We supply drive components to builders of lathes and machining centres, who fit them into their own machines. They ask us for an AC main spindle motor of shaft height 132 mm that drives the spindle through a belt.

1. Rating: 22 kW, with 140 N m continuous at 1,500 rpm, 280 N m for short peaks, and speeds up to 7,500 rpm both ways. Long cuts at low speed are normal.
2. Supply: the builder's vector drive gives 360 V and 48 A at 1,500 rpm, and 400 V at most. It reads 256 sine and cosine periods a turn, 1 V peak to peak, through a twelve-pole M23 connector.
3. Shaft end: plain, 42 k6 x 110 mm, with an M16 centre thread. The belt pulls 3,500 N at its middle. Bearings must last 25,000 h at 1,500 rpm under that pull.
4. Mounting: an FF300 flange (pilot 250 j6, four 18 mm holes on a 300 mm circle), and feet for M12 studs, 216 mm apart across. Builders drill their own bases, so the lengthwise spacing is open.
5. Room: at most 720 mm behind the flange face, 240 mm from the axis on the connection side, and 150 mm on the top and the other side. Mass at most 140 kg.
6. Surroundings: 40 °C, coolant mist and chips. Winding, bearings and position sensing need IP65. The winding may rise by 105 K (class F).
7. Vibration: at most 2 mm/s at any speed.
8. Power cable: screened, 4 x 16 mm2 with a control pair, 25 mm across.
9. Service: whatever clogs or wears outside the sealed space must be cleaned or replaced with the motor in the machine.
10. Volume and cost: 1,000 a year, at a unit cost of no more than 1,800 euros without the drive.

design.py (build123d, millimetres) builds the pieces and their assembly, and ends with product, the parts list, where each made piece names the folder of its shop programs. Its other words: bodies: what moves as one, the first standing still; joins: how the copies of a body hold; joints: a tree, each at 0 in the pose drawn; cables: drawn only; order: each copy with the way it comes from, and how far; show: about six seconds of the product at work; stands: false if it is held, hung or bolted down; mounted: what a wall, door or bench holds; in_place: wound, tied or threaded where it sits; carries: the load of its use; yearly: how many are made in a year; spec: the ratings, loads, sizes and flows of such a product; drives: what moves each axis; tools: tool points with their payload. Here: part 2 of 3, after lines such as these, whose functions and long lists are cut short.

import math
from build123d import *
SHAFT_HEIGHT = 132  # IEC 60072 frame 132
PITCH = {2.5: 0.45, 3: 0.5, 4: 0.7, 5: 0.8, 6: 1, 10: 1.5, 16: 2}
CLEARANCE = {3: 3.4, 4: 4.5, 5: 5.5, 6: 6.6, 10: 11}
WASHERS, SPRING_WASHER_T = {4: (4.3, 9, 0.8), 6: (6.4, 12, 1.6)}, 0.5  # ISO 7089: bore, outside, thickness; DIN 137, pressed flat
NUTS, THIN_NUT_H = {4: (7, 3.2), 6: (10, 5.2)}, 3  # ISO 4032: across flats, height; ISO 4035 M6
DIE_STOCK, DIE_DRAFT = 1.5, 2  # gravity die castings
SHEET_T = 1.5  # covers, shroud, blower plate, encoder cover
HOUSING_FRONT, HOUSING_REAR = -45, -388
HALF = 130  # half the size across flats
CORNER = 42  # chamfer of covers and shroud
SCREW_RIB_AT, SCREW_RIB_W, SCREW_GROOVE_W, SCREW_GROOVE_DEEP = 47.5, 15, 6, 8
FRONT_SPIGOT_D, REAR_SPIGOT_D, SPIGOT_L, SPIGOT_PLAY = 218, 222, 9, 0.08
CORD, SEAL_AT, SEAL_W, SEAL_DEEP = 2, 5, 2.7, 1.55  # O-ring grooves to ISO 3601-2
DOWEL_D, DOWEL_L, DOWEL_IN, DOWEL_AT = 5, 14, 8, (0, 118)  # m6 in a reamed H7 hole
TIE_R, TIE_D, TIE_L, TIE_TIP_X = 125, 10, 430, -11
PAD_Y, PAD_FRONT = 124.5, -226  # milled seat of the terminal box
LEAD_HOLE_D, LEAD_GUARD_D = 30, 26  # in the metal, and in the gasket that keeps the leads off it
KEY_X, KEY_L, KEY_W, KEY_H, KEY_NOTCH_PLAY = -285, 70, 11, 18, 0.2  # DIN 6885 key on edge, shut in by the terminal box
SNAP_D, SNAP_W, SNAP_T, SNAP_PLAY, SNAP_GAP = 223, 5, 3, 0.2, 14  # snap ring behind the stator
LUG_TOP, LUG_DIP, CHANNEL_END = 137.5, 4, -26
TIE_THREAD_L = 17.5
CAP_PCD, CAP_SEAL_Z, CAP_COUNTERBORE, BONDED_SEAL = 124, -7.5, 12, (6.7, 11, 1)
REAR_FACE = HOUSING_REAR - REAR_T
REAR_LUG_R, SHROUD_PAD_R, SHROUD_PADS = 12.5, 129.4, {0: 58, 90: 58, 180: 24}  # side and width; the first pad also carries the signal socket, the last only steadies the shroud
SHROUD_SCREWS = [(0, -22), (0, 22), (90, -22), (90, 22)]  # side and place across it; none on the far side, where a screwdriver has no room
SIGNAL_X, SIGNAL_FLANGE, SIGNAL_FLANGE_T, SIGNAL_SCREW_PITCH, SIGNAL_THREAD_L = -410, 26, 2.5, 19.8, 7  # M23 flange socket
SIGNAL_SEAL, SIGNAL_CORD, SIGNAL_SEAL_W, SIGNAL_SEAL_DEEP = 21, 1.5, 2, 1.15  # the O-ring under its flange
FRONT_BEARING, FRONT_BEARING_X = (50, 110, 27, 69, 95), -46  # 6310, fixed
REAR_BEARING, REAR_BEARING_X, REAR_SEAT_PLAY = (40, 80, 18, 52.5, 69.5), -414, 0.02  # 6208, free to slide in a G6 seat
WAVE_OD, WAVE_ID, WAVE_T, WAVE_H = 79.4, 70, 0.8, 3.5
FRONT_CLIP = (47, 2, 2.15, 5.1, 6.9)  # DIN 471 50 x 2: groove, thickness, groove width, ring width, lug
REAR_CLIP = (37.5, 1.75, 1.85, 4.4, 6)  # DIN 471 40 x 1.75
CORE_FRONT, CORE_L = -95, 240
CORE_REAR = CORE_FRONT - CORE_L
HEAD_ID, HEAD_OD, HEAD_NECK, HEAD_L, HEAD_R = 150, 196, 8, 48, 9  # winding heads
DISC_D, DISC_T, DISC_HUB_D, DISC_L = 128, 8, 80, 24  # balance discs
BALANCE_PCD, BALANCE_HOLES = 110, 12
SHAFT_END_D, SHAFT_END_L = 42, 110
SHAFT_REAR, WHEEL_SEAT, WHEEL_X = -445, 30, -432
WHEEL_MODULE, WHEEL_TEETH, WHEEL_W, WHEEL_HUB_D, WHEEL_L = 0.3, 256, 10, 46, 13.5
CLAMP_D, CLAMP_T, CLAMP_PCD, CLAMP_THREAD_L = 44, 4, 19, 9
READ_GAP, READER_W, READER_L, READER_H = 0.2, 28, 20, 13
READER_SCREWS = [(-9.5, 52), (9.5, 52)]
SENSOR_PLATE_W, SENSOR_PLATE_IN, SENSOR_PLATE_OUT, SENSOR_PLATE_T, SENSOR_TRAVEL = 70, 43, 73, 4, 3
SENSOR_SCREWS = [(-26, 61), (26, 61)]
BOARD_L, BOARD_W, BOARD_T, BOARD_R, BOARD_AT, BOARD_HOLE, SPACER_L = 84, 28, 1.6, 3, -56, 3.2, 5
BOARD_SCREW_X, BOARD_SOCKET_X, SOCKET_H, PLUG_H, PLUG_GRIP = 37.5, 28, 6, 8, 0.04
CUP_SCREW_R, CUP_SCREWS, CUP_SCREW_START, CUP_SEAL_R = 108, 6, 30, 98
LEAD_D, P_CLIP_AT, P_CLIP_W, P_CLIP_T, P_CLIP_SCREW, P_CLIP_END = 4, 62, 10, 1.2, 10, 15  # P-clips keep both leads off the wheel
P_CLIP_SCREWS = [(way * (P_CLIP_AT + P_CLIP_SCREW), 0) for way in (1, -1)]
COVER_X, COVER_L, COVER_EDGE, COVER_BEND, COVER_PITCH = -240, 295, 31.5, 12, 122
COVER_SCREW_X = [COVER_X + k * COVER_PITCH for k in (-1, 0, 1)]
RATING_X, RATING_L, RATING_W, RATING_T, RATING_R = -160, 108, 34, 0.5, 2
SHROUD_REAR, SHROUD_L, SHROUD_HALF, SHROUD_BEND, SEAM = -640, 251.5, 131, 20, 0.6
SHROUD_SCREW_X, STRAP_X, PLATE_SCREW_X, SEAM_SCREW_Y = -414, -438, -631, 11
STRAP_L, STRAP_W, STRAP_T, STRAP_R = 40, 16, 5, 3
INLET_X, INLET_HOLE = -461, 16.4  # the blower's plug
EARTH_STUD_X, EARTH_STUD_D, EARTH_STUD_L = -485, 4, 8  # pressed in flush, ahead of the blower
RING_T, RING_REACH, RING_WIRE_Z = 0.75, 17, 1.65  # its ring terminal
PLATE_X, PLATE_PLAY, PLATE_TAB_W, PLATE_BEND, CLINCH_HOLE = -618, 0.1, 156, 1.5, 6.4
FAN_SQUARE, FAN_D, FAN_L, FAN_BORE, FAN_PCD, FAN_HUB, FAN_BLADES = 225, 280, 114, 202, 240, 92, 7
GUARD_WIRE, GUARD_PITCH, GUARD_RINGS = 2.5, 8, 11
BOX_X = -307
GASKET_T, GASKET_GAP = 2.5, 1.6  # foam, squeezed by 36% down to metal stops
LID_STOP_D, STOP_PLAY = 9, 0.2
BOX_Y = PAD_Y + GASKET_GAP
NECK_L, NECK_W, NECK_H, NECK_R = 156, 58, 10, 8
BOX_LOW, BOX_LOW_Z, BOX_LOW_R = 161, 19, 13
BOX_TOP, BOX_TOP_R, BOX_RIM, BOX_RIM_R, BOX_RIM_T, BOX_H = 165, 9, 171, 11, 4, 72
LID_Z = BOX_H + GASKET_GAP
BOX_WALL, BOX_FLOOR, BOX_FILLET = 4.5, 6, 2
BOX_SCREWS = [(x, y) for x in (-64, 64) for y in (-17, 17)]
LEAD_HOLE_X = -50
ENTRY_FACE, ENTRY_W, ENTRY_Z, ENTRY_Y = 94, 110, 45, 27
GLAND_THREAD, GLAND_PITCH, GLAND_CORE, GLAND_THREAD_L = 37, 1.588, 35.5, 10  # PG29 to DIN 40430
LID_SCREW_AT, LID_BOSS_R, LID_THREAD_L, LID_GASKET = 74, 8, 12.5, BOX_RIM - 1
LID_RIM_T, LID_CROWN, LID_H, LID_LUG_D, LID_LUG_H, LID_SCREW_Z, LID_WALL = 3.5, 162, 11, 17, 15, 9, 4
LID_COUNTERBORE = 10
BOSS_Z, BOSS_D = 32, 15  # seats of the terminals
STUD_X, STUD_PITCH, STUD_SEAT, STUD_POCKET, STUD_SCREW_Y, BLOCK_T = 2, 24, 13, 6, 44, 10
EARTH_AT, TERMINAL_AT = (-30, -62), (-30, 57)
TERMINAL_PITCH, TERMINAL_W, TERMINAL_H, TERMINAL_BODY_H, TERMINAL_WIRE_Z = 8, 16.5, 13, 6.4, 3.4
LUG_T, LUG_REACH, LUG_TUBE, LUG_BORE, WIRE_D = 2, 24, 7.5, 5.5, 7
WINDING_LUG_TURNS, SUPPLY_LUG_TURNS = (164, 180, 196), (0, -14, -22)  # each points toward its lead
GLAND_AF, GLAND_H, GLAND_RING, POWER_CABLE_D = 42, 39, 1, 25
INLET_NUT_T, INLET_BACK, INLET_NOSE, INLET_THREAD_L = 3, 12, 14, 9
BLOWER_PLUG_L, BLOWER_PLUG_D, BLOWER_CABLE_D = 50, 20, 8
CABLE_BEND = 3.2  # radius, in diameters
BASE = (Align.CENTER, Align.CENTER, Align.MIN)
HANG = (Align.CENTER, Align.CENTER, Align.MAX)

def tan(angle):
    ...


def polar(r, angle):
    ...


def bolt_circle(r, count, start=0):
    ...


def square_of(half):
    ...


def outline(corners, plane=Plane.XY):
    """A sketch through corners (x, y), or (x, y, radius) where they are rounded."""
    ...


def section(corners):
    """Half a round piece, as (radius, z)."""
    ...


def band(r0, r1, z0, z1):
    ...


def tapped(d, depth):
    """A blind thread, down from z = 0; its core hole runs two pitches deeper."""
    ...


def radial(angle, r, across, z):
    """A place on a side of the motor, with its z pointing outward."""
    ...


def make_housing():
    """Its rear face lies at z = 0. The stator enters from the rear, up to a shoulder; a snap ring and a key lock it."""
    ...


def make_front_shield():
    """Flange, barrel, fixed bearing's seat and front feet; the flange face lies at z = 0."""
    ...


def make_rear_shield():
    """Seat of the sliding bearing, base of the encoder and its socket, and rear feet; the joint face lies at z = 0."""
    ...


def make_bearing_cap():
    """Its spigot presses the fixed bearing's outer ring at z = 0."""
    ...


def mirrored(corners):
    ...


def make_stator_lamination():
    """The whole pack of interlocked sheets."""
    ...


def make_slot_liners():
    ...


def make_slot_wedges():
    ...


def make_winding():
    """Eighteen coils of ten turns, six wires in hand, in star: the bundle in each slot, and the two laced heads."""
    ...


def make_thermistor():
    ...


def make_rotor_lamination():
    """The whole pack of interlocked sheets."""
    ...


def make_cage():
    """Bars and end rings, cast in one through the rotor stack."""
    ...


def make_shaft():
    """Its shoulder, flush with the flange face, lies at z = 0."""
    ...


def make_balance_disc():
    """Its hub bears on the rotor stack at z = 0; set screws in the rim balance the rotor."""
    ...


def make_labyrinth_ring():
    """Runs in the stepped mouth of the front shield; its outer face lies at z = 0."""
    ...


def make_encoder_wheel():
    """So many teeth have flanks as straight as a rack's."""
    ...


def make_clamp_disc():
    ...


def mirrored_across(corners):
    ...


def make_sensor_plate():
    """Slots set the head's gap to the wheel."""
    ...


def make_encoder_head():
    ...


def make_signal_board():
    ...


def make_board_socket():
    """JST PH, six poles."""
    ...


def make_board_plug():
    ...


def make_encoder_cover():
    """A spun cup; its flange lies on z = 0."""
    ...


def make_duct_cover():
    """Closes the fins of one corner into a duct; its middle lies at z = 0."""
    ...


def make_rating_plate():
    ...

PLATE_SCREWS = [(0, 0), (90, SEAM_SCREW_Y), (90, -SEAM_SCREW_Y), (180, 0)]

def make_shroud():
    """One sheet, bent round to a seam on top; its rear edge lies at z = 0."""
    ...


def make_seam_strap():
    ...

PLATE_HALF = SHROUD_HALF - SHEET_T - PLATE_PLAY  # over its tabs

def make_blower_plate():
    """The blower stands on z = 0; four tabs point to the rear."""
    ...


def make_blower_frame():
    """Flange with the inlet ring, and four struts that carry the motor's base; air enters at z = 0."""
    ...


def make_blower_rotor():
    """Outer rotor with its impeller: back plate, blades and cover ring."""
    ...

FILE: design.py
def make_blower_guard():
    with BuildPart() as guard:
        with Locations((0, 0, GUARD_WIRE / 2)):
            for angle in (45, 135):
                with Locations(Rot(0, 0, angle)):
                    Box(FAN_PCD, GUARD_WIRE, GUARD_WIRE)
            Cylinder(14, GUARD_WIRE)
            with PolarLocations(FAN_PCD / 2, 4, 45):
                Cylinder(5.5, GUARD_WIRE)
                Hole(CLEARANCE[4] / 2, GUARD_WIRE)
        with Locations((0, 0, GUARD_WIRE + 0.7)):
            for k in range(GUARD_RINGS):
                Torus(FAN_BORE / 2 - k * GUARD_PITCH, 1)
    return guard.part


# ---------------------------------------------------------------- terminal box


def stacked(levels):
    """A body through rounded rectangles: (z, length, width, corner radius)."""
    with BuildPart() as body:
        for z, length, width, radius in levels:
            with BuildSketch(Plane.XY.offset(z)):
                RectangleRounded(length, width, radius)
        loft(ruled=True)
    return body.part


BOARD_BOSSES = [(STUD_X, way * STUD_SCREW_Y) for way in (1, -1)]
BOSSES = [*BOARD_BOSSES, EARTH_AT, TERMINAL_AT]
TERMINAL_SCREWS = [(TERMINAL_AT[0], TERMINAL_AT[1] + way * TERMINAL_PITCH / 2) for way in (1, -1)]
BOSS_THREADS = [(5, 11.5, BOARD_BOSSES), (6, 9.5, [EARTH_AT]), (2.5, 5, TERMINAL_SCREWS)]  # thread, its depth, places


def box_casting():
    """Parted at its rim."""
    lean, top, wall = tan(DIE_DRAFT), LID_Z + DIE_STOCK, 2 * BOX_WALL
    flare, rim = 2 * lean * (NECK_H + DIE_STOCK), BOX_H - BOX_RIM_T
    with BuildPart() as room:
        add(stacked([(BOX_FLOOR, NECK_L - wall, NECK_W - wall, NECK_R - 3), (NECK_H + BOX_WALL, NECK_L - wall + flare, NECK_W - wall + flare, NECK_R - 3),
                     (BOX_LOW_Z + BOX_WALL, BOX_LOW - wall, BOX_LOW - wall, BOX_LOW_R - BOX_WALL), (top, BOX_TOP - wall, BOX_TOP - wall, BOX_TOP_R - 3)]))
        fillet(room.edges().group_by(Axis.Z)[0], BOX_FILLET)
        with BuildSketch(Plane.XY.offset(NECK_H)):  # corner posts for the lid's screws
            with Locations(*square_of(LID_SCREW_AT + 5)):
                RectangleRounded(2 * LID_BOSS_R + 14, 2 * LID_BOSS_R + 14, LID_BOSS_R + 2)
        extrude(amount=top - NECK_H, taper=DIE_DRAFT, mode=Mode.SUBTRACT)
        with BuildSketch(Plane.XY.offset(NECK_H)):
            with Locations(*BOSSES):
                Circle(BOSS_D / 2 + 1)
        extrude(amount=BOSS_Z + DIE_STOCK - NECK_H, taper=3, mode=Mode.SUBTRACT)
    with BuildPart() as casting:
        add(stacked([(-DIE_STOCK, NECK_L, NECK_W, NECK_R), (NECK_H, NECK_L + flare, NECK_W + flare, NECK_R), (BOX_LOW_Z, BOX_LOW, BOX_LOW, BOX_LOW_R), (rim, BOX_TOP, BOX_TOP, BOX_TOP_R)]))
        extrude(outline([(*c, BOX_RIM_R) for c in square_of(BOX_RIM / 2)], Plane.XY.offset(top)), rim - top, taper=DIE_DRAFT)
        face = ENTRY_FACE + DIE_STOCK + lean * (top - BOX_LOW_Z)  # pad for the cable entries
        extrude(outline(mirrored([(BOX_LOW / 2 - BOX_WALL, ENTRY_W / 2), (face, ENTRY_W / 2)]), Plane.XY.offset(top)), BOX_LOW_Z + 1 - top, taper=DIE_DRAFT)
        add(room.part, mode=Mode.SUBTRACT)
    return casting.part


def make_terminal_box():
    """Its neck stands over the housing at z = 0; four stops reach through the gasket to the lid."""
    with BuildPart() as box:
        add(box_casting())
        split(bisect_by=Plane.XY, keep=Keep.TOP)
        split(bisect_by=Plane.XY.offset(BOX_H), keep=Keep.BOTTOM)
        split(bisect_by=Plane.YZ.offset(ENTRY_FACE), keep=Keep.BOTTOM)
        with Locations(*[(x, y, LID_Z) for x, y in square_of(LID_SCREW_AT)]):
            Cylinder(LID_STOP_D / 2, GASKET_GAP, align=HANG)
            add(tapped(5, LID_THREAD_L), mode=Mode.SUBTRACT)
        with Locations(*[(x, y, BOSS_Z) for x, y in BOSSES]):
            Cylinder(8, 5, align=BASE, mode=Mode.SUBTRACT)
        for d, depth, places in BOSS_THREADS:
            with Locations(*[(x, y, BOSS_Z) for x, y in places]):
                add(tapped(d, depth), mode=Mode.SUBTRACT)
        with Locations(*BOX_SCREWS):
            Hole(CLEARANCE[5] / 2, BOX_FLOOR + 1)
        with Locations((LEAD_HOLE_X, 0)):
            Hole(LEAD_HOLE_D / 2, BOX_FLOOR + 1)
        with Locations(*[radial(0, ENTRY_FACE, way * ENTRY_Y, ENTRY_Z) for way in (1, -1)]):
            Cylinder(GLAND_THREAD / 2, ENTRY_FACE - BOX_LOW / 2 + BOX_WALL + 1, align=HANG, mode=Mode.SUBTRACT)
    return box.part


def lid_casting():
    """Parted at its joint face."""
    with BuildPart() as room:
        inside = BOX_TOP - 2 * BOX_WALL
        add(stacked([(-DIE_STOCK, inside, inside, 6), (LID_H - LID_WALL, inside - 2, inside - 2, 6)]))
        fillet(room.edges().group_by(Axis.Z)[-1], BOX_FILLET)
        with BuildSketch(Plane.XY.offset(LID_H)):
            with Locations(*square_of(LID_SCREW_AT)):
                Circle(LID_LUG_D / 2 + 0.5)
        extrude(amount=-LID_H - DIE_STOCK, taper=3, mode=Mode.SUBTRACT)
    with BuildPart() as crown:
        extrude(outline([(*c, BOX_TOP_R) for c in square_of(LID_CROWN / 2 + 0.5)], Plane.XY.offset(LID_RIM_T)), LID_H - LID_RIM_T, taper=5)
        fillet(crown.edges().group_by(Axis.Z)[-1], 2)
    with BuildPart() as casting:
        extrude(outline([(*c, BOX_RIM_R) for c in square_of(BOX_RIM / 2)], Plane.XY.offset(-DIE_STOCK)), LID_RIM_T + DIE_STOCK, taper=DIE_DRAFT)
        add(crown.part)
        lug = section([(0, LID_RIM_T), (LID_LUG_D / 2 + 0.5, LID_RIM_T), (LID_LUG_D / 2 - 0.3, LID_LUG_H, 1.5), (0, LID_LUG_H)])
        with Locations(*square_of(LID_SCREW_AT)):
            add(Solid.revolve(lug.face(), 360, Axis.Z))
        add(room.part, mode=Mode.SUBTRACT)
    return casting.part


def make_box_lid():
    with BuildPart() as lid:
        add(lid_casting())
        split(bisect_by=Plane.XY, keep=Keep.TOP)
        with Locations(*[(x, y, LID_LUG_H) for x, y in square_of(LID_SCREW_AT)]):
            CounterBoreHole(CLEARANCE[5] / 2, LID_COUNTERBORE / 2, LID_LUG_H - LID_SCREW_Z, LID_LUG_H)
    return lid.part


def lid_gasket_window():
    edge, ear = BOX_TOP / 2 - BOX_WALL, LID_SCREW_AT - LID_BOSS_R
    corner = [(edge, ear, 2), (ear, ear, LID_BOSS_R), (ear, edge, 2)]
    return mirrored(mirrored_across(corner))


def make_lid_gasket():
    with BuildPart() as gasket:
        with BuildSketch():
            RectangleRounded(LID_GASKET, LID_GASKET, BOX_RIM_R)
            add(outline(lid_gasket_window()), mode=Mode.SUBTRACT)
            with Locations(*square_of(LID_SCREW_AT)):
                Circle((LID_STOP_D + STOP_PLAY) / 2, mode=Mode.SUBTRACT)
        extrude(amount=GASKET_T / 2, both=True)
    return gasket.part


def make_box_gasket():
    """A steel washer lies in each screw hole: it stops the squeeze, and bonds the housing to the box's earth."""
    with BuildPart() as gasket:
        with BuildSketch():
            RectangleRounded(NECK_L, NECK_W, NECK_R)
            with Locations((LEAD_HOLE_X, 0)):
                Circle(LEAD_GUARD_D / 2, mode=Mode.SUBTRACT)
            with Locations(*BOX_SCREWS):
                Circle((WASHERS[6][1] + STOP_PLAY) / 2, mode=Mode.SUBTRACT)
        extrude(amount=GASKET_T / 2, both=True)
    return gasket.part


def make_terminal_board():
    """A thermoset block with barriers; the heads of three M6 bolts lie in its hexagon pockets."""
    with BuildPart() as board:
        with BuildSketch():
            RectangleRounded(30, 2 * STUD_SCREW_Y + 16, 5)
            with Locations((0, -STUD_SCREW_Y), (0, STUD_SCREW_Y)):
                Circle(CLEARANCE[5] / 2, mode=Mode.SUBTRACT)
        extrude(amount=BLOCK_T)
        with GridLocations(1, STUD_PITCH, 1, 4):
            Box(30, 2.5, STUD_SEAT + 14, align=BASE)
        with GridLocations(1, STUD_PITCH, 1, 3):
            Cylinder(6, STUD_SEAT, align=BASE)
            Hole(3.1, STUD_SEAT)
        with BuildSketch():
            with GridLocations(1, STUD_PITCH, 1, 3):
                RegularPolygon(5.1, 6, major_radius=False)
        extrude(amount=STUD_POCKET, mode=Mode.SUBTRACT)
    return board.part


def make_cable_lug():
    """Tube lug, 16 mm2 for M6; the wire leaves along +x."""
    barrel = LUG_REACH - 11
    with BuildPart() as lug:
        with BuildSketch():
            Circle(6)
            Rectangle(6.1, 12, align=(Align.MIN, Align.CENTER))
            Circle(3.2, mode=Mode.SUBTRACT)
        extrude(amount=LUG_T)
        with BuildSketch(Plane.YZ.offset(6)):
            with Locations((0, LUG_T / 2)):
                RectangleRounded(12, LUG_T, 0.4)
        with BuildSketch(Plane.YZ.offset(barrel)):
            with Locations((0, LUG_TUBE / 2)):
                RectangleRounded(LUG_TUBE, LUG_TUBE, LUG_TUBE / 2 - 0.02)
        loft()
        with BuildSketch(Plane.YZ.offset(barrel)):
            with Locations((0, LUG_TUBE / 2)):
                Circle(LUG_TUBE / 2)
                Circle(LUG_BORE / 2, mode=Mode.SUBTRACT)
        extrude(amount=LUG_REACH - barrel)
        with Locations((barrel + 1.3, 0, LUG_TUBE)):
            Cylinder(0.8, LUG_TUBE, mode=Mode.SUBTRACT)  # shows that the wire is home
    return lug.part


def make_thermistor_terminal():
    """Three poles, so that two screws hold it; the wires enter from -x and +x."""
    with BuildPart() as terminal:
        Box(5, 2 * TERMINAL_PITCH, 2.5, align=BASE)
        with GridLocations(1, TERMINAL_PITCH, 1, 3):
            Box(TERMINAL_W, TERMINAL_PITCH - 1, TERMINAL_BODY_H, align=BASE)
            with GridLocations(8.4, 1, 2, 1):
                Cylinder(3, TERMINAL_H, align=BASE)
                with Locations((0, 0, TERMINAL_H)):
                    Hole(2.25, 1.5)
        with GridLocations(1, TERMINAL_PITCH, 1, 2):
            Hole(1.35, TERMINAL_BODY_H)
    return terminal.part


def make_ring_terminal():
    """Insulated, for M4; the wire leaves along +x."""
    with BuildPart() as terminal:
        with BuildSketch():
            Circle(4)
            Rectangle(7.5, 2.8, align=(Align.MIN, Align.CENTER))
            Circle(2.15, mode=Mode.SUBTRACT)
        extrude(amount=RING_T)
        with BuildSketch(Plane.YZ.offset(7)):
            with Locations((0, RING_WIRE_Z)):
                Circle(2.15)
        extrude(amount=RING_REACH - 7)
    return terminal.part


def hexagon(flats, z0, z1):
    """A hexagon with turned corners."""
    r, edge = flats / math.sqrt(3), 0.05 * flats
    with BuildPart() as nut:
        revolve(section([(0, z0), (flats / 2, z0), (r + 0.1, z0 + edge), (r + 0.1, z1 - edge), (flats / 2, z1), (0, z1)]), Axis.Z)
        with BuildSketch(Plane.XY.offset(z0)):
            RegularPolygon(flats / 2 + 0.01, 6, major_radius=False)
        extrude(amount=z1 - z0, mode=Mode.INTERSECT)
    return nut.part


def entry_thread():
    """Half the thread and the sealing ring of a PG29 fitting; the ring lies on z = 0."""
    return [(0, -GLAND_THREAD_L), (GLAND_THREAD / 2, -GLAND_THREAD_L), (GLAND_THREAD / 2, 0), (GLAND_AF / 2 - 0.2, 0), (GLAND_AF / 2 - 0.2, GLAND_RING)]


def make_power_gland():
    """Sealing ring, body and dome nut, tightened on the cable."""
    r, neck = GLAND_AF / 2 - 0.2, 18.3
    with BuildPart() as gland:
        revolve(section(entry_thread() + [(r, 9), (neck, 9), (neck, 13), (r, 13), (r, GLAND_H - 10, 10), (POWER_CABLE_D / 2 + 3, GLAND_H), (0, GLAND_H)]), Axis.Z)
        add(hexagon(GLAND_AF, GLAND_RING, 9.4))
        add(hexagon(GLAND_AF, 12, GLAND_H - 13))
        Hole(POWER_CABLE_D / 2, GLAND_H)
    return gland.part


def make_blanking_plug():
    r, top = GLAND_AF / 2 + 1, GLAND_RING + 4
    with BuildPart() as plug:
        revolve(section(entry_thread() + [(r, GLAND_RING), (r, top, 2), (0, top)]), Axis.Z)
        with Locations((0, 0, top)):
            Box(26, 3, 5, mode=Mode.SUBTRACT)
    return plug.part


def make_blower_inlet():
    """M12 panel plug, S-coded, fitted from inside with an M16 x 1.5 nut, so that it comes out with the blower; the panel's outside lies at z = 0."""
    with BuildPart() as inlet:
        revolve(section([(0, -INLET_BACK), (8, -INLET_BACK), (8, INLET_NUT_T + 1.5), (6, INLET_NUT_T + 1.5), (6, INLET_NOSE), (0, INLET_NOSE)]), Axis.Z)
        add(hexagon(19, -SHEET_T - 4, -SHEET_T))
    return inlet.part


def make_inlet_nut():
    with BuildPart() as nut:
        add(hexagon(19, 0, INLET_NUT_T))
        Hole(8, INLET_NUT_T)
    return nut.part


def make_blower_plug():
    """M12 cable socket: coupling nut, body and gland nut."""
    r = BLOWER_PLUG_D / 2
    with BuildPart() as plug:
        revolve(section([(0, 0), (r - 1, 0), (r - 1, 12), (r - 2.5, 12), (r - 2.5, 14), (r, 15), (r, BLOWER_PLUG_L - 12), (r - 2.5, BLOWER_PLUG_L - 11), (r - 2.5, BLOWER_PLUG_L, 2), (0, BLOWER_PLUG_L)]), Axis.Z)
        add(hexagon(17, BLOWER_PLUG_L - 10, BLOWER_PLUG_L - 3))
        Cylinder(6, INLET_THREAD_L, align=BASE, mode=Mode.SUBTRACT)
    return plug.part


def make_signal_socket():
    """M23 flange socket, twelve poles."""
    with BuildPart() as socket:
        with BuildSketch():
            RectangleRounded(SIGNAL_FLANGE, SIGNAL_FLANGE, 3)
            with Locations(*square_of(SIGNAL_SCREW_PITCH / 2)):
                Circle(1.6, mode=Mode.SUBTRACT)
        extrude(amount=SIGNAL_FLANGE_T)
        revolve(section([(0, -10), (9.8, -10), (9.8, 0), (10.5, 0), (10.5, 7), (11.1, 8), (11.1, 18), (9, 18), (9, 8), (0, 8)]), Axis.Z)
        seal_r = (SIGNAL_SEAL + SIGNAL_CORD) / 2
        revolve(band(seal_r - SIGNAL_SEAL_W / 2, seal_r + SIGNAL_SEAL_W / 2, 0, SIGNAL_SEAL_DEEP), Axis.Z, mode=Mode.SUBTRACT)
        with Locations(*[(x, y, 8) for x, y in bolt_circle(6, 9) + bolt_circle(2.4, 3)]):
            Cylinder(0.5, 6, align=BASE)
    return socket.part


# ---------------------------------------------------------------- standard parts


def ball_path(bore, outside):
    """Radius of the row of balls, and of a ball."""
    return (bore + outside) / 4, 0.155 * (outside - bore)


def make_inner_ring(bore, outside, width, inner, outer):
    row, ball = ball_path(bore, outside)
    with BuildPart() as ring:
        revolve(section([(bore / 2, 0, 1), (inner / 2, 0), (inner / 2, width), (bore / 2, width, 1)]), Axis.Z)
        with Locations((0, 0, width / 2)):
            Torus(row, ball + 0.02, mode=Mode.SUBTRACT)
    return ring.part


def make_outer_ring(bore, outside, width, inner, outer):
    """With its two shields and its row of balls."""
    with BuildPart() as ring:
        revolve(section([(outer / 2, 0), (outside / 2, 0, 1), (outside / 2, width, 1), (outer / 2, width)]), Axis.Z)
        for z in (0.7, width - 1.5):
            revolve(band(inner / 2 + 0.3, outer / 2, z, z + 0.8), Axis.Z)
        with Locations((0, 0, width / 2)):
            Torus(*ball_path(bore, outside))
    return ring.part


def make_wave_spring():
    wave = (WAVE_H - WAVE_T) / 2
    rims = [Edge.make_spline([(*polar(d / 2, a), wave + wave * math.cos(math.radians(3 * a))) for a in range(0, 360, 10)], periodic=True) for d in (WAVE_ID, WAVE_OD)]
    with BuildPart() as spring:
        extrude(Face.make_surface_from_curves(*rims), WAVE_T, dir=(0, 0, 1))
    return spring.part


def make_circlip(groove, thick, _, wide, lug):
    r, across = groove / 2, 5.5
    with BuildPart() as clip:
        with BuildSketch():
            with Locations((0, 0.2 * wide)):
                Circle(r + 0.8 * wide)
            Rectangle(3 * across, r + lug, align=(Align.CENTER, Align.MAX))
            Circle(r + lug, mode=Mode.INTERSECT)
            Circle(r, mode=Mode.SUBTRACT)
            Rectangle(across, r + 2 * lug, align=(Align.CENTER, Align.MAX), mode=Mode.SUBTRACT)
            with Locations(*[(way * across, -math.sqrt((r + lug / 2) ** 2 - across**2)) for way in (1, -1)]):
                Circle(1.25, mode=Mode.SUBTRACT)
        extrude(amount=thick)
    return clip.part


def make_o_ring(bore, cord=CORD):
    with BuildPart() as ring:
        Torus((bore + cord) / 2, cord / 2)
    return ring.part


def make_snap_ring():
    with BuildPart() as ring:
        revolve(band(SNAP_D / 2 - SNAP_W, SNAP_D / 2, 0, SNAP_T), Axis.Z)
        Box(SNAP_D, SNAP_GAP, 2 * SNAP_T, align=(Align.MIN, Align.CENTER, Align.CENTER), mode=Mode.SUBTRACT)
    return ring.part


def make_stator_key():
    with BuildPart() as key:
        Box(KEY_L, KEY_H, KEY_W, align=BASE)
        chamfer(key.edges(), 0.5)
    return key.part


def make_cable_clip():
    """Drawn shut; the lead runs along y, the screw stands toward +x."""
    r = LEAD_D / 2 + P_CLIP_T
    with BuildPart() as clip:
        with BuildSketch(Plane.XZ):
            Rectangle(P_CLIP_END, 2 * P_CLIP_T, align=Align.MIN)
            with Locations((0, r)):
                Circle(r)
                Circle(LEAD_D / 2, mode=Mode.SUBTRACT)
        extrude(amount=P_CLIP_W / 2, both=True)
        fillet(clip.edges().filter_by(Axis.Z).group_by(Axis.X)[-1], 4)
        with Locations((P_CLIP_SCREW, 0)):
            Hole(2.2, 2 * P_CLIP_T)
    return clip.part


def shank(d, length):
    tip = min(0.12 * d, 0.6)
    return [(0, -length), (d / 2 - tip, -length), (d / 2, tip - length), (d / 2, 0)]


def make_socket_screw(d, length, head=None, high=None):
    """ISO 4762, or with a low head."""
    head, high, key = head or {3: 5.5, 4: 7, 5: 8.5, 6: 10}[d], high or d, 3 if head else {3: 2.5, 4: 3, 5: 4, 6: 5}[d]
    with BuildPart() as screw:
        revolve(section(shank(d, length) + [(head / 2, 0), (head / 2, 0.9 * high), (head / 2 - 0.1 * high, high), (0, high)]), Axis.Z)
        with BuildSketch(Plane.XY.offset(high)):
            RegularPolygon(key / 2, 6, major_radius=False)
        extrude(amount=-0.55 * d, mode=Mode.SUBTRACT)
    return screw.part


def make_pan_screw(d, length):
    """ISO 7045."""
    head, high = {2.5: (5, 2.1), 3: (5.6, 2.4), 4: (8, 3.1), 5: (9.5, 3.7)}[d]
    with BuildPart() as screw:
        revolve(section(shank(d, length) + [(head / 2, 0), (head / 2, high, 0.55 * high), (0, high)]), Axis.Z)
        with Locations((0, 0, high)):
            Box(0.5 * head, 0.2 * d, 1.2 * high, mode=Mode.SUBTRACT)
            Box(0.2 * d, 0.5 * head, 1.2 * high, mode=Mode.SUBTRACT)
    return screw.part


def make_stud():
    """ISO 4017 M6 x 25."""
    with BuildPart() as stud:
        revolve(section(shank(6, 25) + [(0, 0)]), Axis.Z)
        add(hexagon(10, 0, 4))
    return stud.part


def make_set_screw(d, length):
    with BuildPart() as screw:
        revolve(section(shank(d, length) + [(0, 0)]), Axis.Z)
        with BuildSketch():
            RegularPolygon(d / 4, 6, major_radius=False)
        extrude(amount=-0.4 * d, mode=Mode.SUBTRACT)
    return screw.part


def make_tie_rod():
    with BuildPart() as rod:
        revolve(section(shank(TIE_D, TIE_L) + [(0, 0)]), Axis.Z)
    return rod.part


def make_clinch_stud():
    with BuildPart() as stud:
        revolve(section([(r, -z) for r, z in shank(EARTH_STUD_D, EARTH_STUD_L)] + [(0, 0)]), Axis.Z)
    return stud.part


def make_nut(d, flats, high):
    with BuildPart() as nut:
        add(hexagon(flats, 0, high))
        Hole(d / 2, high)
    return nut.part


def make_tie_nut():
    """DIN 6923; the teeth under its flange are left off."""
    with BuildPart() as nut:
        add(hexagon(15, 0, 10))
        revolve(section([(0, 0), (10.9, 0), (10.9, 1.5), (7.4, 3), (0, 3)]), Axis.Z)
        Hole(TIE_D / 2, 10)
    return nut.part


def make_sleeve(bore, outside, length):
    """A washer, a bonded seal or a spacer."""
    with BuildPart() as sleeve:
        revolve(band(bore / 2, outside / 2, 0, length), Axis.Z)
    return sleeve.part


def make_clinch_nut():
    with BuildPart() as nut:
        revolve(section([(2.5, -0.9), (CLINCH_HOLE / 2, -0.9), (CLINCH_HOLE / 2, 0), (4.35, 0), (4.35, 2), (2.5, 2)]), Axis.Z)
    return nut.part


def make_dowel():
    with BuildPart() as dowel:
        Cylinder(DOWEL_D / 2, DOWEL_L, align=BASE)
        chamfer(dowel.edges().filter_by(GeomType.CIRCLE), 0.5)
    return dowel.part


# ---------------------------------------------------------------- places


def on_axis(x, across=0, up=0):
    """With its z toward the drive end."""
    return Location(Plane((x, across, SHAFT_HEIGHT + up), (0, 1, 0), (1, 0, 0)))


def to_rear(x, across=0, up=0):
    """With its z toward the blower; across counts away from the terminal box."""
    return Location(Plane((x, -across, SHAFT_HEIGHT + up), (0, -1, 0), (-1, 0, 0)))


def on_side(angle, r, across, x):
    return on_axis(0) * radial(angle, r, across, x)


def inward(r, across, x):
    """Inside the shroud's wall on the terminal box's side, with its x toward the drive end."""
    return on_side(0, r, across, x) * Rot(180, 0, 0) * Rot(0, 0, -90)


def box_point(x, y, z):
    return [BOX_X + x, BOX_Y + z, SHAFT_HEIGHT - y]


def in_box(x, y, z, turn=0):
    return Location(Plane(box_point(x, y, z), (1, 0, 0), (0, 1, 0))) * Rot(0, 0, turn)


TIES = bolt_circle(TIE_R, 4, 45)
STUDS = [-STUD_PITCH, 0, STUD_PITCH]
LUG_Z = BOSS_Z + STUD_SEAT + THIN_NUT_H
STUD_TOP, EARTH_TOP = LUG_Z + 2 * LUG_T + WASHERS[6][2], BOSS_Z + LUG_T + WASHERS[6][2]  # under their spring washers
RING_Y = SHROUD_HALF - SHEET_T - WASHERS[4][2]
BOARD_X = REAR_FACE - SPACER_L
BOARD_TOP = BOARD_X - BOARD_T
THERMISTOR_X, THERMISTOR_ANGLE = CORE_REAR - 32, -25  # on the rear winding head
COVER_SCREW_PLACES = [(angle, way * SCREW_RIB_AT, x) for angle in (0, 90, 180) for way in (1, -1) for x in COVER_SCREW_X]
CHAMFER_R = (2 * HALF - CORNER) / math.sqrt(2)

if __name__ == "__main__":
    duct_cover, balance_disc, dowel, tie_rod, lug = make_duct_cover(), make_balance_disc(), make_dowel(), make_tie_rod(), make_cable_lug()
    board_socket, board_plug, spacer, clinch_nut = make_board_socket(), make_board_plug(), make_sleeve(3.2, 6, SPACER_L), make_clinch_nut()
    washer = {d: make_sleeve(*sizes) for d, sizes in WASHERS.items()}
    spring_washer = {d: make_sleeve(*sizes[:2], SPRING_WASHER_T) for d, sizes in WASHERS.items()}
    nut = {d: make_nut(d, *sizes) for d, sizes in NUTS.items()}
    thin_nut, tie_nut, bonded_seal, cable_clip = make_nut(6, NUTS[6][0], THIN_NUT_H), make_tie_nut(), make_sleeve(*BONDED_SEAL), make_cable_clip()
    socket = {size: make_socket_screw(*size) for size in ((3, 12), (3, 16), (4, 12), (5, 10), (5, 16), (5, 20), (6, 12), (6, 50))}
    pan = {size: make_pan_screw(*size) for size in ((2.5, 10), (3, 8), (4, 10), (4, 12), (5, 6), (5, 8), (5, 10), (5, 20))}
    low_screw, set_screw, stud = make_socket_screw(5, 20, 9, 1.5), make_set_screw(6, 6), make_stud()
    assembly = Compound(children=[
        on_axis(HOUSING_REAR) * make_housing(),  # Housing-1
        on_axis(0) * make_front_shield(),  # Front shield-1
        on_axis(HOUSING_REAR) * make_rear_shield(),  # Rear shield-1
        *[place * dowel for place in (on_axis(HOUSING_FRONT - DOWEL_IN, *DOWEL_AT), to_rear(HOUSING_REAR + DOWEL_IN, *DOWEL_AT))],  # Dowel
        on_axis(HOUSING_FRONT - SEAL_AT) * make_o_ring(FRONT_SPIGOT_D - 1),  # Front O-ring-1
        on_axis(HOUSING_REAR + SEAL_AT) * make_o_ring(REAR_SPIGOT_D - 1),  # Rear O-ring-1
        *[to_rear(TIE_TIP_X - TIE_L, *at) * tie_rod for at in TIES],  # Tie rod
        *[to_rear(REAR_FACE, *at) * tie_nut for at in TIES],  # Tie nut
        on_axis(CORE_REAR) * make_stator_lamination(),  # Stator lamination-1
        on_axis(CORE_REAR - SNAP_T) * make_snap_ring(),  # Snap ring-1
        Pos(KEY_X, PAD_Y - KEY_H / 2, SHAFT_HEIGHT - KEY_W / 2) * make_stator_key(),  # Stator key-1
        on_axis(CORE_REAR) * make_slot_liners(),  # Slot liners-1
        on_axis(CORE_REAR) * make_slot_wedges(),  # Slot wedges-1
        on_axis(CORE_REAR) * make_winding(),  # Winding-1
        on_side(THERMISTOR_ANGLE, HEAD_OD / 2, 0, THERMISTOR_X) * Rot(0, 0, 90) * make_thermistor(),  # Thermistor-1
        on_axis(0) * make_shaft(),  # Shaft-1
        on_axis(CORE_REAR) * make_rotor_lamination(),  # Rotor lamination-1
        on_axis(CORE_REAR) * make_cage(),  # Cage-1
        *[place * balance_disc for place in (on_axis(CORE_FRONT), to_rear(CORE_REAR))],  # Balance disc
        *[place * set_screw for place in (on_axis(CORE_FRONT + DISC_L, BALANCE_PCD / 2), to_rear(CORE_REAR - DISC_L, BALANCE_PCD / 2))],  # Balance screw
        on_axis(FRONT_BEARING_X) * make_inner_ring(*FRONT_BEARING),  # Front bearing inner ring-1
        on_axis(FRONT_BEARING_X) * make_outer_ring(*FRONT_BEARING),  # Front bearing outer ring-1
        on_axis(FRONT_BEARING_X + FRONT_BEARING[2]) * make_circlip(*FRONT_CLIP),  # Front circlip-1
        on_axis(FRONT_BEARING_X) * make_bearing_cap(),  # Bearing cap-1
        *[on_axis(CAP_SEAL_Z, *at) * bonded_seal for at in bolt_circle(CAP_PCD / 2, 4, 45)],  # Cap screw seal
        *[on_axis(CAP_SEAL_Z + BONDED_SEAL[2], *at) * socket[6, 50] for at in bolt_circle(CAP_PCD / 2, 4, 45)],  # Cap screw
        on_axis(0) * make_labyrinth_ring(),  # Labyrinth ring-1
        on_axis(REAR_BEARING_X) * make_inner_ring(*REAR_BEARING),  # Rear bearing inner ring-1
        on_axis(REAR_BEARING_X) * make_outer_ring(*REAR_BEARING),  # Rear bearing outer ring-1
        to_rear(REAR_BEARING_X) * make_circlip(*REAR_CLIP),  # Rear circlip-1
        on_axis(REAR_BEARING_X - WAVE_H) * make_wave_spring(),  # Wave spring-1
        to_rear(WHEEL_X) * make_encoder_wheel(),  # Encoder wheel-1
        to_rear(WHEEL_X - WHEEL_L) * make_clamp_disc(),  # Clamp disc-1
        *[to_rear(WHEEL_X - WHEEL_L - CLAMP_T, *at) * socket[4, 12] for at in bolt_circle(CLAMP_PCD / 2, 3, 90)],  # Wheel screw
        to_rear(REAR_FACE) * make_sensor_plate(),  # Sensor plate-1
        *[to_rear(REAR_FACE - SENSOR_PLATE_T, *at) * washer[4] for at in SENSOR_SCREWS],  # Sensor washer
        *[to_rear(REAR_FACE - SENSOR_PLATE_T - WASHERS[4][2], *at) * socket[4, 12] for at in SENSOR_SCREWS],  # Sensor screw
        to_rear(REAR_FACE - SENSOR_PLATE_T) * make_encoder_head(),  # Encoder head-1
        *[to_rear(REAR_FACE - SENSOR_PLATE_T - READER_H, *at) * socket[3, 16] for at in READER_SCREWS],  # Head screw
        *[to_rear(REAR_FACE, way * BOARD_SCREW_X, BOARD_AT) * spacer for way in (1, -1)],  # Board spacer
        to_rear(BOARD_X, 0, BOARD_AT) * make_signal_board(),  # Signal board-1
        *[to_rear(BOARD_TOP, way * BOARD_SCREW_X, BOARD_AT) * socket[3, 12] for way in (1, -1)],  # Board screw
        *[to_rear(BOARD_TOP, way * BOARD_SOCKET_X, BOARD_AT) * board_socket for way in (1, -1)],  # Board socket
        *[to_rear(BOARD_TOP, way * BOARD_SOCKET_X, BOARD_AT) * board_plug for way in (1, -1)],  # Board plug
        *[to_rear(REAR_FACE, way * P_CLIP_AT) * Rot(0, 0, turn) * cable_clip for way, turn in ((1, 0), (-1, 180))],  # Cable clip
        *[to_rear(REAR_FACE - 2 * P_CLIP_T, *at) * washer[4] for at in P_CLIP_SCREWS],  # Clip washer
        *[to_rear(REAR_FACE - 2 * P_CLIP_T - WASHERS[4][2], *at) * pan[4, 10] for at in P_CLIP_SCREWS],  # Clip screw
        on_side(0, SHROUD_PAD_R + SIGNAL_SEAL_DEEP - SIGNAL_CORD / 2, 0, SIGNAL_X) * make_o_ring(SIGNAL_SEAL, SIGNAL_CORD),  # Socket O-ring-1
        on_side(0, SHROUD_PAD_R, 0, SIGNAL_X) * make_signal_socket(),  # Signal socket-1
        *[on_side(0, SHROUD_PAD_R + SIGNAL_FLANGE_T, across, SIGNAL_X + x) * pan[3, 8] for across, x in square_of(SIGNAL_SCREW_PITCH / 2)],  # Socket screw

        to_rear(REAR_FACE + SEAL_DEEP - CORD / 2) * make_o_ring(2 * CUP_SEAL_R - CORD),  # Cover O-ring-1
        to_rear(REAR_FACE) * make_encoder_cover(),  # Encoder cover-1
        *[to_rear(REAR_FACE - SHEET_T, *at) * socket[5, 10] for at in bolt_circle(CUP_SCREW_R, CUP_SCREWS, CUP_SCREW_START)],  # Encoder cover screw
        *[on_axis(COVER_X) * Rot(0, 0, angle) * duct_cover for angle in (0, 90, 180, 270)],  # Duct cover
        *[on_side(angle, HALF, across, x) * pan[5, 20] for angle, across, x in COVER_SCREW_PLACES],  # Cover screw
        *[on_side(270, HALF, way * SCREW_RIB_AT, x) * low_screw for way in (1, -1) for x in COVER_SCREW_X],  # Underside screw
        on_side(45, CHAMFER_R, 0, RATING_X) * make_rating_plate(),  # Rating plate-1
        on_axis(SHROUD_REAR) * make_shroud(),  # Shroud-1
        on_side(90, SHROUD_HALF - SHEET_T - STRAP_T, 0, STRAP_X) * make_seam_strap(),  # Seam strap-1
        *[on_side(90, SHROUD_HALF, way * SEAM_SCREW_Y, STRAP_X) * pan[5, 8] for way in (1, -1)],  # Seam screw
        *[on_side(angle, SHROUD_HALF, across, SHROUD_SCREW_X) * pan[5, 10] for angle, across in SHROUD_SCREWS],  # Shroud screw
        on_axis(PLATE_X) * make_blower_plate(),  # Blower plate-1
        *[on_side(angle, PLATE_HALF - SHEET_T, across, PLATE_SCREW_X) * Rot(180, 0, 0) * clinch_nut for angle, across in PLATE_SCREWS],  # Clinch nut
        *[on_side(angle, SHROUD_HALF, across, PLATE_SCREW_X) * pan[5, 6] for angle, across in PLATE_SCREWS],  # Plate screw
        on_axis(PLATE_X) * make_blower_frame(),  # Blower frame-1
        on_axis(PLATE_X) * make_blower_rotor(),  # Blower rotor-1
        to_rear(PLATE_X - SHEET_T) * make_blower_guard(),  # Blower guard-1
        *[to_rear(PLATE_X - SHEET_T - GUARD_WIRE, *at) * pan[4, 12] for at in bolt_circle(FAN_PCD / 2, 4, 45)],  # Blower screw
        on_side(0, SHROUD_HALF, 0, INLET_X) * make_blower_inlet(),  # Blower inlet-1
        on_side(0, SHROUD_HALF, 0, INLET_X) * make_inlet_nut(),  # Inlet nut-1
        on_side(0, SHROUD_HALF + INLET_NOSE - INLET_THREAD_L, 0, INLET_X) * make_blower_plug(),  # Blower plug-1
        inward(SHROUD_HALF, 0, EARTH_STUD_X) * make_clinch_stud(),  # Shroud stud-1
        inward(SHROUD_HALF - SHEET_T, 0, EARTH_STUD_X) * washer[4],  # Shroud washer-1
        inward(RING_Y, 0, EARTH_STUD_X) * Rot(0, 0, 90) * make_ring_terminal(),  # Shroud earth terminal-1
        inward(RING_Y - RING_T, 0, EARTH_STUD_X) * spring_washer[4],  # Shroud spring washer-1
        inward(RING_Y - RING_T - SPRING_WASHER_T, 0, EARTH_STUD_X) * nut[4],  # Shroud nut-1
        in_box(0, 0, -GASKET_GAP / 2) * make_box_gasket(),  # Box gasket-1
        *[in_box(x, y, -GASKET_GAP) * washer[6] for x, y in BOX_SCREWS],  # Gasket stop
        in_box(0, 0, 0) * make_terminal_box(),  # Terminal box-1
        *[in_box(x, y, BOX_FLOOR) * socket[5, 16] for x, y in BOX_SCREWS],  # Box screw
        in_box(STUD_X, 0, BOSS_Z) * make_terminal_board(),  # Terminal board-1
        *[in_box(STUD_X, y, BOSS_Z + STUD_POCKET) * Rot(180, 0, 0) * stud for y in STUDS],  # Stud
        *[in_box(STUD_X, y, BOSS_Z + STUD_SEAT) * thin_nut for y in STUDS],  # Stud thin nut
        *[in_box(x, y, BOSS_Z + BLOCK_T) * socket[5, 20] for x, y in BOARD_BOSSES],  # Terminal board screw
        *[in_box(STUD_X, y, LUG_Z, turn) * lug for y, turn in zip(STUDS, WINDING_LUG_TURNS)],  # Winding lug
        *[in_box(STUD_X, y, LUG_Z + LUG_T, turn) * lug for y, turn in zip(STUDS, SUPPLY_LUG_TURNS)],  # Supply lug
        *[in_box(STUD_X, y, LUG_Z + 2 * LUG_T) * washer[6] for y in STUDS],  # Stud washer
        *[in_box(STUD_X, y, STUD_TOP) * spring_washer[6] for y in STUDS],  # Stud spring washer
        *[in_box(STUD_X, y, STUD_TOP + SPRING_WASHER_T) * nut[6] for y in STUDS],  # Stud nut
        in_box(*EARTH_AT, BOSS_Z) * lug,  # Earth lug-1
        in_box(*EARTH_AT, BOSS_Z + LUG_T) * washer[6],  # Earth washer-1
        in_box(*EARTH_AT, EARTH_TOP) * spring_washer[6],  # Earth spring washer-1
        in_box(*EARTH_AT, EARTH_TOP + SPRING_WASHER_T) * socket[6, 12],  # Earth screw-1
        in_box(*TERMINAL_AT, BOSS_Z) * make_thermistor_terminal(),  # Thermistor terminal-1
        *[in_box(x, y, BOSS_Z + TERMINAL_BODY_H) * pan[2.5, 10] for x, y in TERMINAL_SCREWS],  # Thermistor terminal screw
        in_box(0, 0, 0) * radial(0, ENTRY_FACE, -ENTRY_Y, ENTRY_Z) * Rot(0, 0, 20) * make_power_gland(),  # Power gland-1
        in_box(0, 0, 0) * radial(0, ENTRY_FACE, ENTRY_Y, ENTRY_Z) * make_blanking_plug(),  # Blanking plug-1
        in_box(0, 0, BOX_H + GASKET_GAP / 2) * make_lid_gasket(),  # Lid gasket-1
        in_box(0, 0, LID_Z) * make_box_lid(),  # Box lid-1
        *[in_box(x, y, LID_Z + LID_SCREW_Z) * socket[5, 20] for x, y in square_of(LID_SCREW_AT)],  # Lid screw
    ])


# ---------------------------------------------------------------- product


def copies(name, count):
    return [f"{name}-{k + 1}" for k in range(count)]


def made(folder, material, finish, **more):
    return {"folder": folder, "material": material, "finish": finish, **more}


def bought(name, material, finish, grams, **more):
    return {"bought": name, "material": material, "finish": finish, "grams": grams, **more}


def thread(male, d, pitch, start, end, x=0, y=0):
    return {"male": male, "d": d, "pitch": pitch, "from": [x, y, start], "to": [x, y, end]}


def put(names, way, travel):
    return {"put": [names] if isinstance(names, str) else names, "from": way, "travel": travel}


def cable(d, finish, *corners):
    """It runs straight from corner to corner, and round each in an arc."""
    points = [Vector(*corner) for corner in corners]
    ways = [(b - a).normalized() for a, b in zip(points, points[1:])]
    through = [(points[0], ways[0])]
    for point, before, after in zip(points[1:], ways, ways[1:]):
        angle = before.get_angle(after)
        back, steps = CABLE_BEND * d * tan(angle / 2), math.ceil(angle / 25)
        arc = Edge.make_tangent_arc(point - before * back, before, point + after * back)
        through += [(arc @ (k / steps), arc % (k / steps)) for k in range(steps + 1)]
    return {"d": d, "finish": finish, "through": [["frame", list(point), list(way)] for point, way in through + [(points[-1], ways[-1])]]}


def box_cable(d, finish, *corners):
    return cable(d, finish, *[box_point(*corner) for corner in corners])


def from_stud(y, turn, reach, z):
    x, aside = polar(reach, turn)
    return (STUD_X + x, y + aside, z)


def from_jacket(aside, up, out=10.5):
    """A core leaves the power cable straight."""
    return [(x, aside - ENTRY_Y, ENTRY_Z + up) for x in (JACKET_X, JACKET_X - out)]


def encoder_lead(way, *corners):
    """Corners are (across, up, behind the rear shield) on one side; from the last the lead goes through its clip, and over the board into its plug."""
    low, plug = P_CLIP_T + LEAD_D / 2, SPACER_L + BOARD_T + PLUG_H
    corners += ((P_CLIP_AT, 8, low), (P_CLIP_AT, -13, low), (46, -36, plug + 13.4), (BOARD_SOCKET_X, BOARD_AT, plug + 13.4), (BOARD_SOCKET_X, BOARD_AT, plug))
    return cable(LEAD_D, "grey plastic", *[(REAR_FACE - behind, way * across, SHAFT_HEIGHT + up) for across, up, behind in corners])


def level(*corners):
    """Corners (x, y) at the height of the axis."""
    return [(x, y, SHAFT_HEIGHT) for x, y in corners]


FRONT, REAR, FAR, NEAR, UP, DOWN = [1, 0, 0], [-1, 0, 0], [0, 1, 0], [0, -1, 0], [0, 0, 1], [0, 0, -1]
COVER_SCREWS = copies("Cover screw", len(COVER_SCREW_PLACES))
BEARING_6310 = "deep groove ball bearing 6310-2Z C3, 50 x 110 x 27, polyamide cage, high-speed grease, 8000 rpm"
BEARING_6208 = "deep groove ball bearing 6208-2Z C3, 40 x 80 x 18, 9000 rpm"
BLOWER = "centrifugal fan 225, backward-curved, with inlet ring and basket, outer-rotor motor 3 x 400 V 150 W, 2700 rpm, 700 m3/h at 370 Pa, with thermal cut-out"
HEAD_TOP = HEAD_OD / 2 - BOX_Y  # the rear winding head, in the box's z
BARREL_Z = LUG_Z + LUG_TUBE / 2
JACKET_X = BOX_LOW / 2 + 2  # where the power cable is stripped
GLAND_END = ENTRY_FACE + GLAND_H
LEAD_REACH = 58  # from a stud to where its winding lead rises
EARTH_Z, PAIR_Z = BOSS_Z + LUG_TUBE / 2, BOSS_Z + TERMINAL_WIRE_Z
PAIR = [(1, TERMINAL_AT[1]), (-1, TERMINAL_AT[1] + TERMINAL_PITCH)]  # the thermistor's two wires: side, pole
READER_Z = SENSOR_PLATE_T + READER_H / 2
INLET_IN, PLUG_END = SHROUD_HALF - INLET_BACK, SHROUD_HALF + INLET_NOSE - INLET_THREAD_L + BLOWER_PLUG_L
EARTH_LOOP = 30  # the shroud's earth wire rises so far above the axis
ENTRY_THREAD = [thread(True, GLAND_THREAD, GLAND_PITCH, 0, -GLAND_THREAD_L)]

product = {
    "name": "Asynchronous spindle motor, frame 132",
    "yearly": 1000,
    "pieces": {
        "Housing": made("housing", "aluminium 6063-T6", "#26272b paint"),
        "Front shield": made("front_shield", "cast iron", "#2e3036 paint", threads=[thread(False, TIE_D, PITCH[TIE_D], CHANNEL_END, CHANNEL_END + TIE_THREAD_L, *at) for at in TIES]),
        "Rear shield": made("rear_shield", "cast iron", "#2e3036 paint"),
        "Bearing cap": made("bearing_cap", "steel C45", "blackened steel"),
        "Stator lamination": made("stator_lamination", "electrical steel M400-50A", "steel"),
        "Rotor lamination": made("rotor_lamination", "electrical steel M400-50A", "steel"),
        "Cage": made("cage", "aluminium", "aluminium"),  # pure rotor aluminium, 99.7%
        "Shaft": made("shaft", "steel C45", "bright steel"),
        "Balance disc": made("balance_disc", "steel C45", "steel"),
        "Labyrinth ring": made("labyrinth_ring", "steel C45", "blackened steel"),
        "Encoder wheel": made("encoder_wheel", "steel C45", "steel"),
        "Clamp disc": made("clamp_disc", "mild steel S235", "zinc steel"),
        "Sensor plate": made("sensor_plate", "mild steel S235", "zinc steel"),
        "Signal board": made("signal_board", "FR4", "green"),
        "Encoder cover": made("encoder_cover", "steel DC01", "zinc steel"),
        "Duct cover": made("duct_cover", "steel DC01", "#1d1e23 paint"),
        "Rating plate": made("rating_plate", "aluminium 5052-H32", "aluminium"),
        "Shroud": made("shroud", "steel DC01", "#1d1e23 paint"),
        "Seam strap": made("seam_strap", "mild steel S235", "zinc steel"),
        "Blower plate": made("blower_plate", "steel DC01", "zinc steel"),
        "Terminal box": made("terminal_box", "aluminium A356", "#34353b paint"),
        "Box lid": made("box_lid", "aluminium A356", "#34353b paint"),
        "Box gasket": made("box_gasket", "foam", "black rubber"),  # closed-cell silicone sponge
        "Lid gasket": made("lid_gasket", "foam", "black rubber"),  # closed-cell silicone sponge
        "Winding": bought("enamelled copper wire 1.1 mm, grade 2, class 200, wound in place and impregnated, 400 V 48 A", "copper", "copper", 8500),
        "Slot liners": bought("slot liners, aramid and polyester laminate 0.3, class F, set of 36", "PET", "#e9dfc4 plastic", 110),
        "Slot wedges": bought("slot wedges, glass laminate 6 x 1.2, class F, set of 36", "phenolic laminate", "#9a6b32 plastic", 120),
        "Thermistor": bought("NTC winding thermistor 10 k, in a polyester sleeve", "PET", "white plastic", 2),
        "Front bearing inner ring": bought(BEARING_6310, "bearing steel 100Cr6", "steel", 330),
        "Front bearing outer ring": bought(BEARING_6310, "bearing steel 100Cr6", "steel", 760),
        "Rear bearing inner ring": bought(BEARING_6208, "bearing steel 100Cr6", "steel", 110),
        "Rear bearing outer ring": bought(BEARING_6208, "bearing steel 100Cr6", "steel", 260),
        "Wave spring": bought("wave spring washer for bearing 6208, 79.4 x 70 x 0.8, 7 free, 200 N", "spring steel", "bright steel", 7),
        "Front circlip": bought("shaft circlip DIN 471 50 x 2, groove 47 x 2.15", "spring steel", "blackened spring steel", 10, flexible=True),
        "Rear circlip": bought("shaft circlip DIN 471 40 x 1.75, groove 37.5 x 1.85", "spring steel", "blackened spring steel", 6, flexible=True),
        "Front O-ring": {"bought": "ORING 217x2", "material": "rubber FKM"},
        "Rear O-ring": {"bought": "ORING 221x2", "material": "rubber FKM"},
        "Cover O-ring": {"bought": "ORING 194x2"},
        "Dowel": {"bought": "ISO2338 5x14"},
        "Snap ring": bought("bore snap ring SB 220, 5 x 3, groove 223 x 3.2", "spring steel", "blackened spring steel", 80, flexible=True),
        "Stator key": bought("square-ended parallel key DIN6885 B 18 x 11 x 70, steel C45", "steel C45", "bright steel", 109),
        "Tie rod": {"bought": "ROD M10x430", "material": "alloy steel 42CrMo4", "finish": "blackened steel"},  # class 10.9, drawn to 12 kN; the hot housing adds 14 kN
        "Tie nut": bought("serrated flange nut M10, class 8, zinc plated, DIN 6923", "steel, class 8", "zinc steel", 13, threads=[thread(False, TIE_D, PITCH[TIE_D], 0, 10)]),
        "Cap screw": {"bought": "ISO4762 M6x50"},
        "Cap screw seal": bought("bonded seal M6, 6.7 x 11 x 1, nitrile, 400 bar", "zinc steel", "zinc steel", 0.35),
        "Balance screw": {"bought": "ISO4026 M6x6"},
        "Wheel screw": {"bought": "ISO4762 M4x12"},
        "Sensor screw": {"bought": "ISO4762 M4x12"},
        "Sensor washer": {"bought": "ISO7089 M4"},
        "Encoder head": bought("magnetoresistive gear tooth sensor head, module 0.3, sine and cosine bridges, 5 V", "PPS-GF40", "black plastic", 20),
        "Head screw": {"bought": "ISO4762 M3x16"},
        "Board spacer": bought("aluminium round spacer M3 x 5, plain, outside 6", "aluminium", "aluminium", 0.27),
        "Board screw": {"bought": "ISO4762 M3x12"},
        "Board socket": bought("JST PH board socket B6B-PH-K, 6 poles, 2 A", "PA6", "white plastic", 0.3),
        "Board plug": bought("JST PH plug PHR-6, keyed, 6 poles, 2 A", "PA6", "white plastic", 0.3),
        "Cable clip": bought("nylon P-clip 4 mm, 10 wide, M4, black", "PA6", "black plastic", 0.55),
        "Clip washer": {"bought": "ISO7089 M4"},
        "Clip screw": {"bought": "ISO7045 M4x10"},
        "Encoder cover screw": {"bought": "ISO4762 M5x10"},
        "Cover screw": {"bought": "ISO7045 M5x20", "finish": "zinc steel"},
        "Underside screw": bought("ultra low head socket screw M5x20, head 9 x 1.5", "steel", "zinc steel", 3.3, threads=[thread(True, 5, 0.8, 0, -20)]),
        "Seam screw": {"bought": "ISO7045 M5x8", "finish": "zinc steel"},
        "Shroud screw": {"bought": "ISO7045 M5x10", "finish": "zinc steel"},
        "Plate screw": {"bought": "ISO7045 M5x6", "finish": "zinc steel"},
        "Clinch nut": {"bought": "CLINCH M5"},
        "Blower frame": bought(BLOWER, "die-cast aluminium", "black paint", 1800, threads=[thread(False, 4, 0.7, 0, 12, *at) for at in bolt_circle(FAN_PCD / 2, 4, 45)]),
        "Blower rotor": bought(BLOWER, "aluminium", "black paint", 1100),
        "Blower guard": bought("wire finger guard for a 200 mm fan, holes on 240", "steel", "zinc steel", 140),
        "Blower screw": {"bought": "ISO7045 M4x12"},
        "Blower inlet": bought("circular connector M12 S, 3 + PE, panel plug, rear mount, 630 V 12 A", "brass", "nickel", 20,
                               threads=[thread(True, 16, 1.5, -SHEET_T, INLET_NUT_T + 1.5), thread(True, 12, 1, INLET_NUT_T + 1.5, INLET_NOSE)]),
        "Inlet nut": bought("locknut M16 x 1.5", "brass", "nickel", 3, threads=[thread(False, 16, 1.5, 0, INLET_NUT_T)]),
        "Blower plug": bought("circular connector M12 S, 3 + PE, cable socket, 630 V 12 A", "brass", "nickel", 45, threads=[thread(False, 12, 1, 0, INLET_THREAD_L)]),
        "Signal socket": bought("circular connector M23, 12 poles, flange socket, IP67, 160 V 7 A", "brass", "nickel", 40),
        "Socket O-ring": {"bought": "ORING 21x1.5"},
        "Socket screw": {"bought": "ISO7045 M3x8"},
        "Shroud stud": {"bought": "STUD M4x8"},
        "Shroud washer": {"bought": "ISO7089 M4"},
        "Shroud earth terminal": bought("insulated crimp ring DIN 46237, 0.5-1.5 mm2, M4", "copper, tinned", "tin", 0.64),
        "Shroud spring washer": {"bought": "DIN137 M4"},
        "Shroud nut": {"bought": "ISO4032 M4"},
        "Gasket stop": {"bought": "ISO7089 M6"},
        "Box screw": {"bought": "ISO4762 M5x16"},
        "Terminal board": bought("motor terminal board for 3 bolts M6, 630 V 100 A", "bakelite", "#5a3420 plastic", 55),
        "Stud": {"bought": "ISO4017 M6x25", "finish": "brass"},
        "Stud thin nut": {"bought": "ISO4035 M6", "finish": "brass"},
        "Terminal board screw": {"bought": "ISO4762 M5x20"},
        **{name: bought("bare ring terminal 16 mm2, M6", "copper, tinned", "tin", 4.9) for name in ("Winding lug", "Supply lug", "Earth lug")},
        "Stud washer": {"bought": "ISO7089 M6", "finish": "brass"},
        "Stud spring washer": {"bought": "DIN137 M6"},
        "Stud nut": {"bought": "ISO4032 M6", "finish": "brass"},
        "Earth washer": {"bought": "ISO7089 M6"},
        "Earth spring washer": {"bought": "DIN137 M6"},
        "Earth screw": {"bought": "ISO4762 M6x12"},
        "Thermistor terminal": bought("screw terminal strip with its brass inserts, three poles at 8 mm, 2.5 mm2, 450 V", "PA6", "white plastic", 6.6),
        "Thermistor terminal screw": {"bought": "ISO7045 M2.5x10"},
        "Power gland": bought("cable gland PG29, cable 18 to 25 mm, nylon, IP68", "PA6", "#b9bfcc plastic", 47, threads=ENTRY_THREAD),
        "Blanking plug": bought("blanking plug PG29 with its sealing ring, nylon, IP68", "PA6", "black plastic", 12, threads=ENTRY_THREAD),
        "Lid screw": {"bought": "ISO4762 M5x20", "finish": "blackened steel"},
    },
    "bodies": {
        "frame": ["Housing-1"],
        "rotor": ["Shaft-1", "Cage-1", "Rotor lamination-1", *copies("Balance disc", 2), *copies("Balance screw", 2), "Front bearing inner ring-1", "Rear bearing inner ring-1",
                  "Front circlip-1", "Rear circlip-1", "Labyrinth ring-1", "Encoder wheel-1", "Clamp disc-1", *copies("Wheel screw", 3)],
        "impeller": ["Blower rotor-1"],
    },
    "joins": [
        ["Stator lamination-1", "Housing-1", "press"],  # the housing, warmed to 160 C, is shrunk on the pack
        ["Rotor lamination-1", "Shaft-1", "press"],  # the hot core is shrunk on
        ["Cage-1", "Rotor lamination-1", "overmould"],  # die-cast through the stack
        ["Slot liners-1", "Stator lamination-1", "glue"],  # the impregnating resin bonds all that lies in the slots
        ["Winding-1", "Slot liners-1", "glue"],
        ["Slot wedges-1", "Winding-1", "glue"],
        ["Thermistor-1", "Winding-1", "glue"],
        *[[name, "Shaft-1", "press"] for name in (*copies("Balance disc", 2), "Front bearing inner ring-1", "Rear bearing inner ring-1", "Labyrinth ring-1", "Encoder wheel-1")],
        *[[name, "Housing-1", "press"] for name in copies("Dowel", 2)],
        *[[name, "Blower plate-1", "press"] for name in copies("Clinch nut", 4)],
        *[[name, "Signal board-1", "solder"] for name in copies("Board socket", 2)],
        *[[plug, socket, "press"] for plug, socket in zip(copies("Board plug", 2), copies("Board socket", 2))],  # held by their friction lock
        ["Shroud stud-1", "Shroud-1", "press"],
        # Threadlocker. Every other screw without a spring washer comes with a locking patch to DIN 267-28
        *[[screw, disc, "glue"] for screw, disc in zip(copies("Balance screw", 2), copies("Balance disc", 2))],
        *[[name, "Shaft-1", "glue"] for name in copies("Wheel screw", 3)],
        *[[name, "Bearing cap-1", "glue"] for name in copies("Cap screw", 4)],
        *[[name, "Front shield-1", "glue"] for name in copies("Tie rod", 4)],
        *[[name, "Rear shield-1", "glue"] for name in copies("Sensor screw", 2)],
        ["Rating plate-1", "Duct cover-1", "glue"],
    ],
    "joints": [
        {"name": "spindle", "type": "hinge", "on": "frame", "moves": "rotor", "at": [0, 0, SHAFT_HEIGHT], "axis": FRONT},
        {"name": "blower", "type": "hinge", "on": "frame", "moves": "impeller", "at": [PLATE_X + FAN_L / 2, 0, SHAFT_HEIGHT], "axis": FRONT},
    ],
    "drives": [
        {"joint": "spindle", "by": ["Winding-1", "Cage-1"], "rated": 140, "peak": 280, "speed": 7500 * 6, "brake": False},
        {"joint": "blower", "by": ["Blower frame-1", "Blower rotor-1"], "rated": 0.38, "peak": 0.75, "speed": 2700 * 6, "brake": False},
    ],
    "tools": [{"on": "Shaft-1", "at": [SHAFT_END_L / 2, 0, SHAFT_HEIGHT], "payload_kg": 350}],
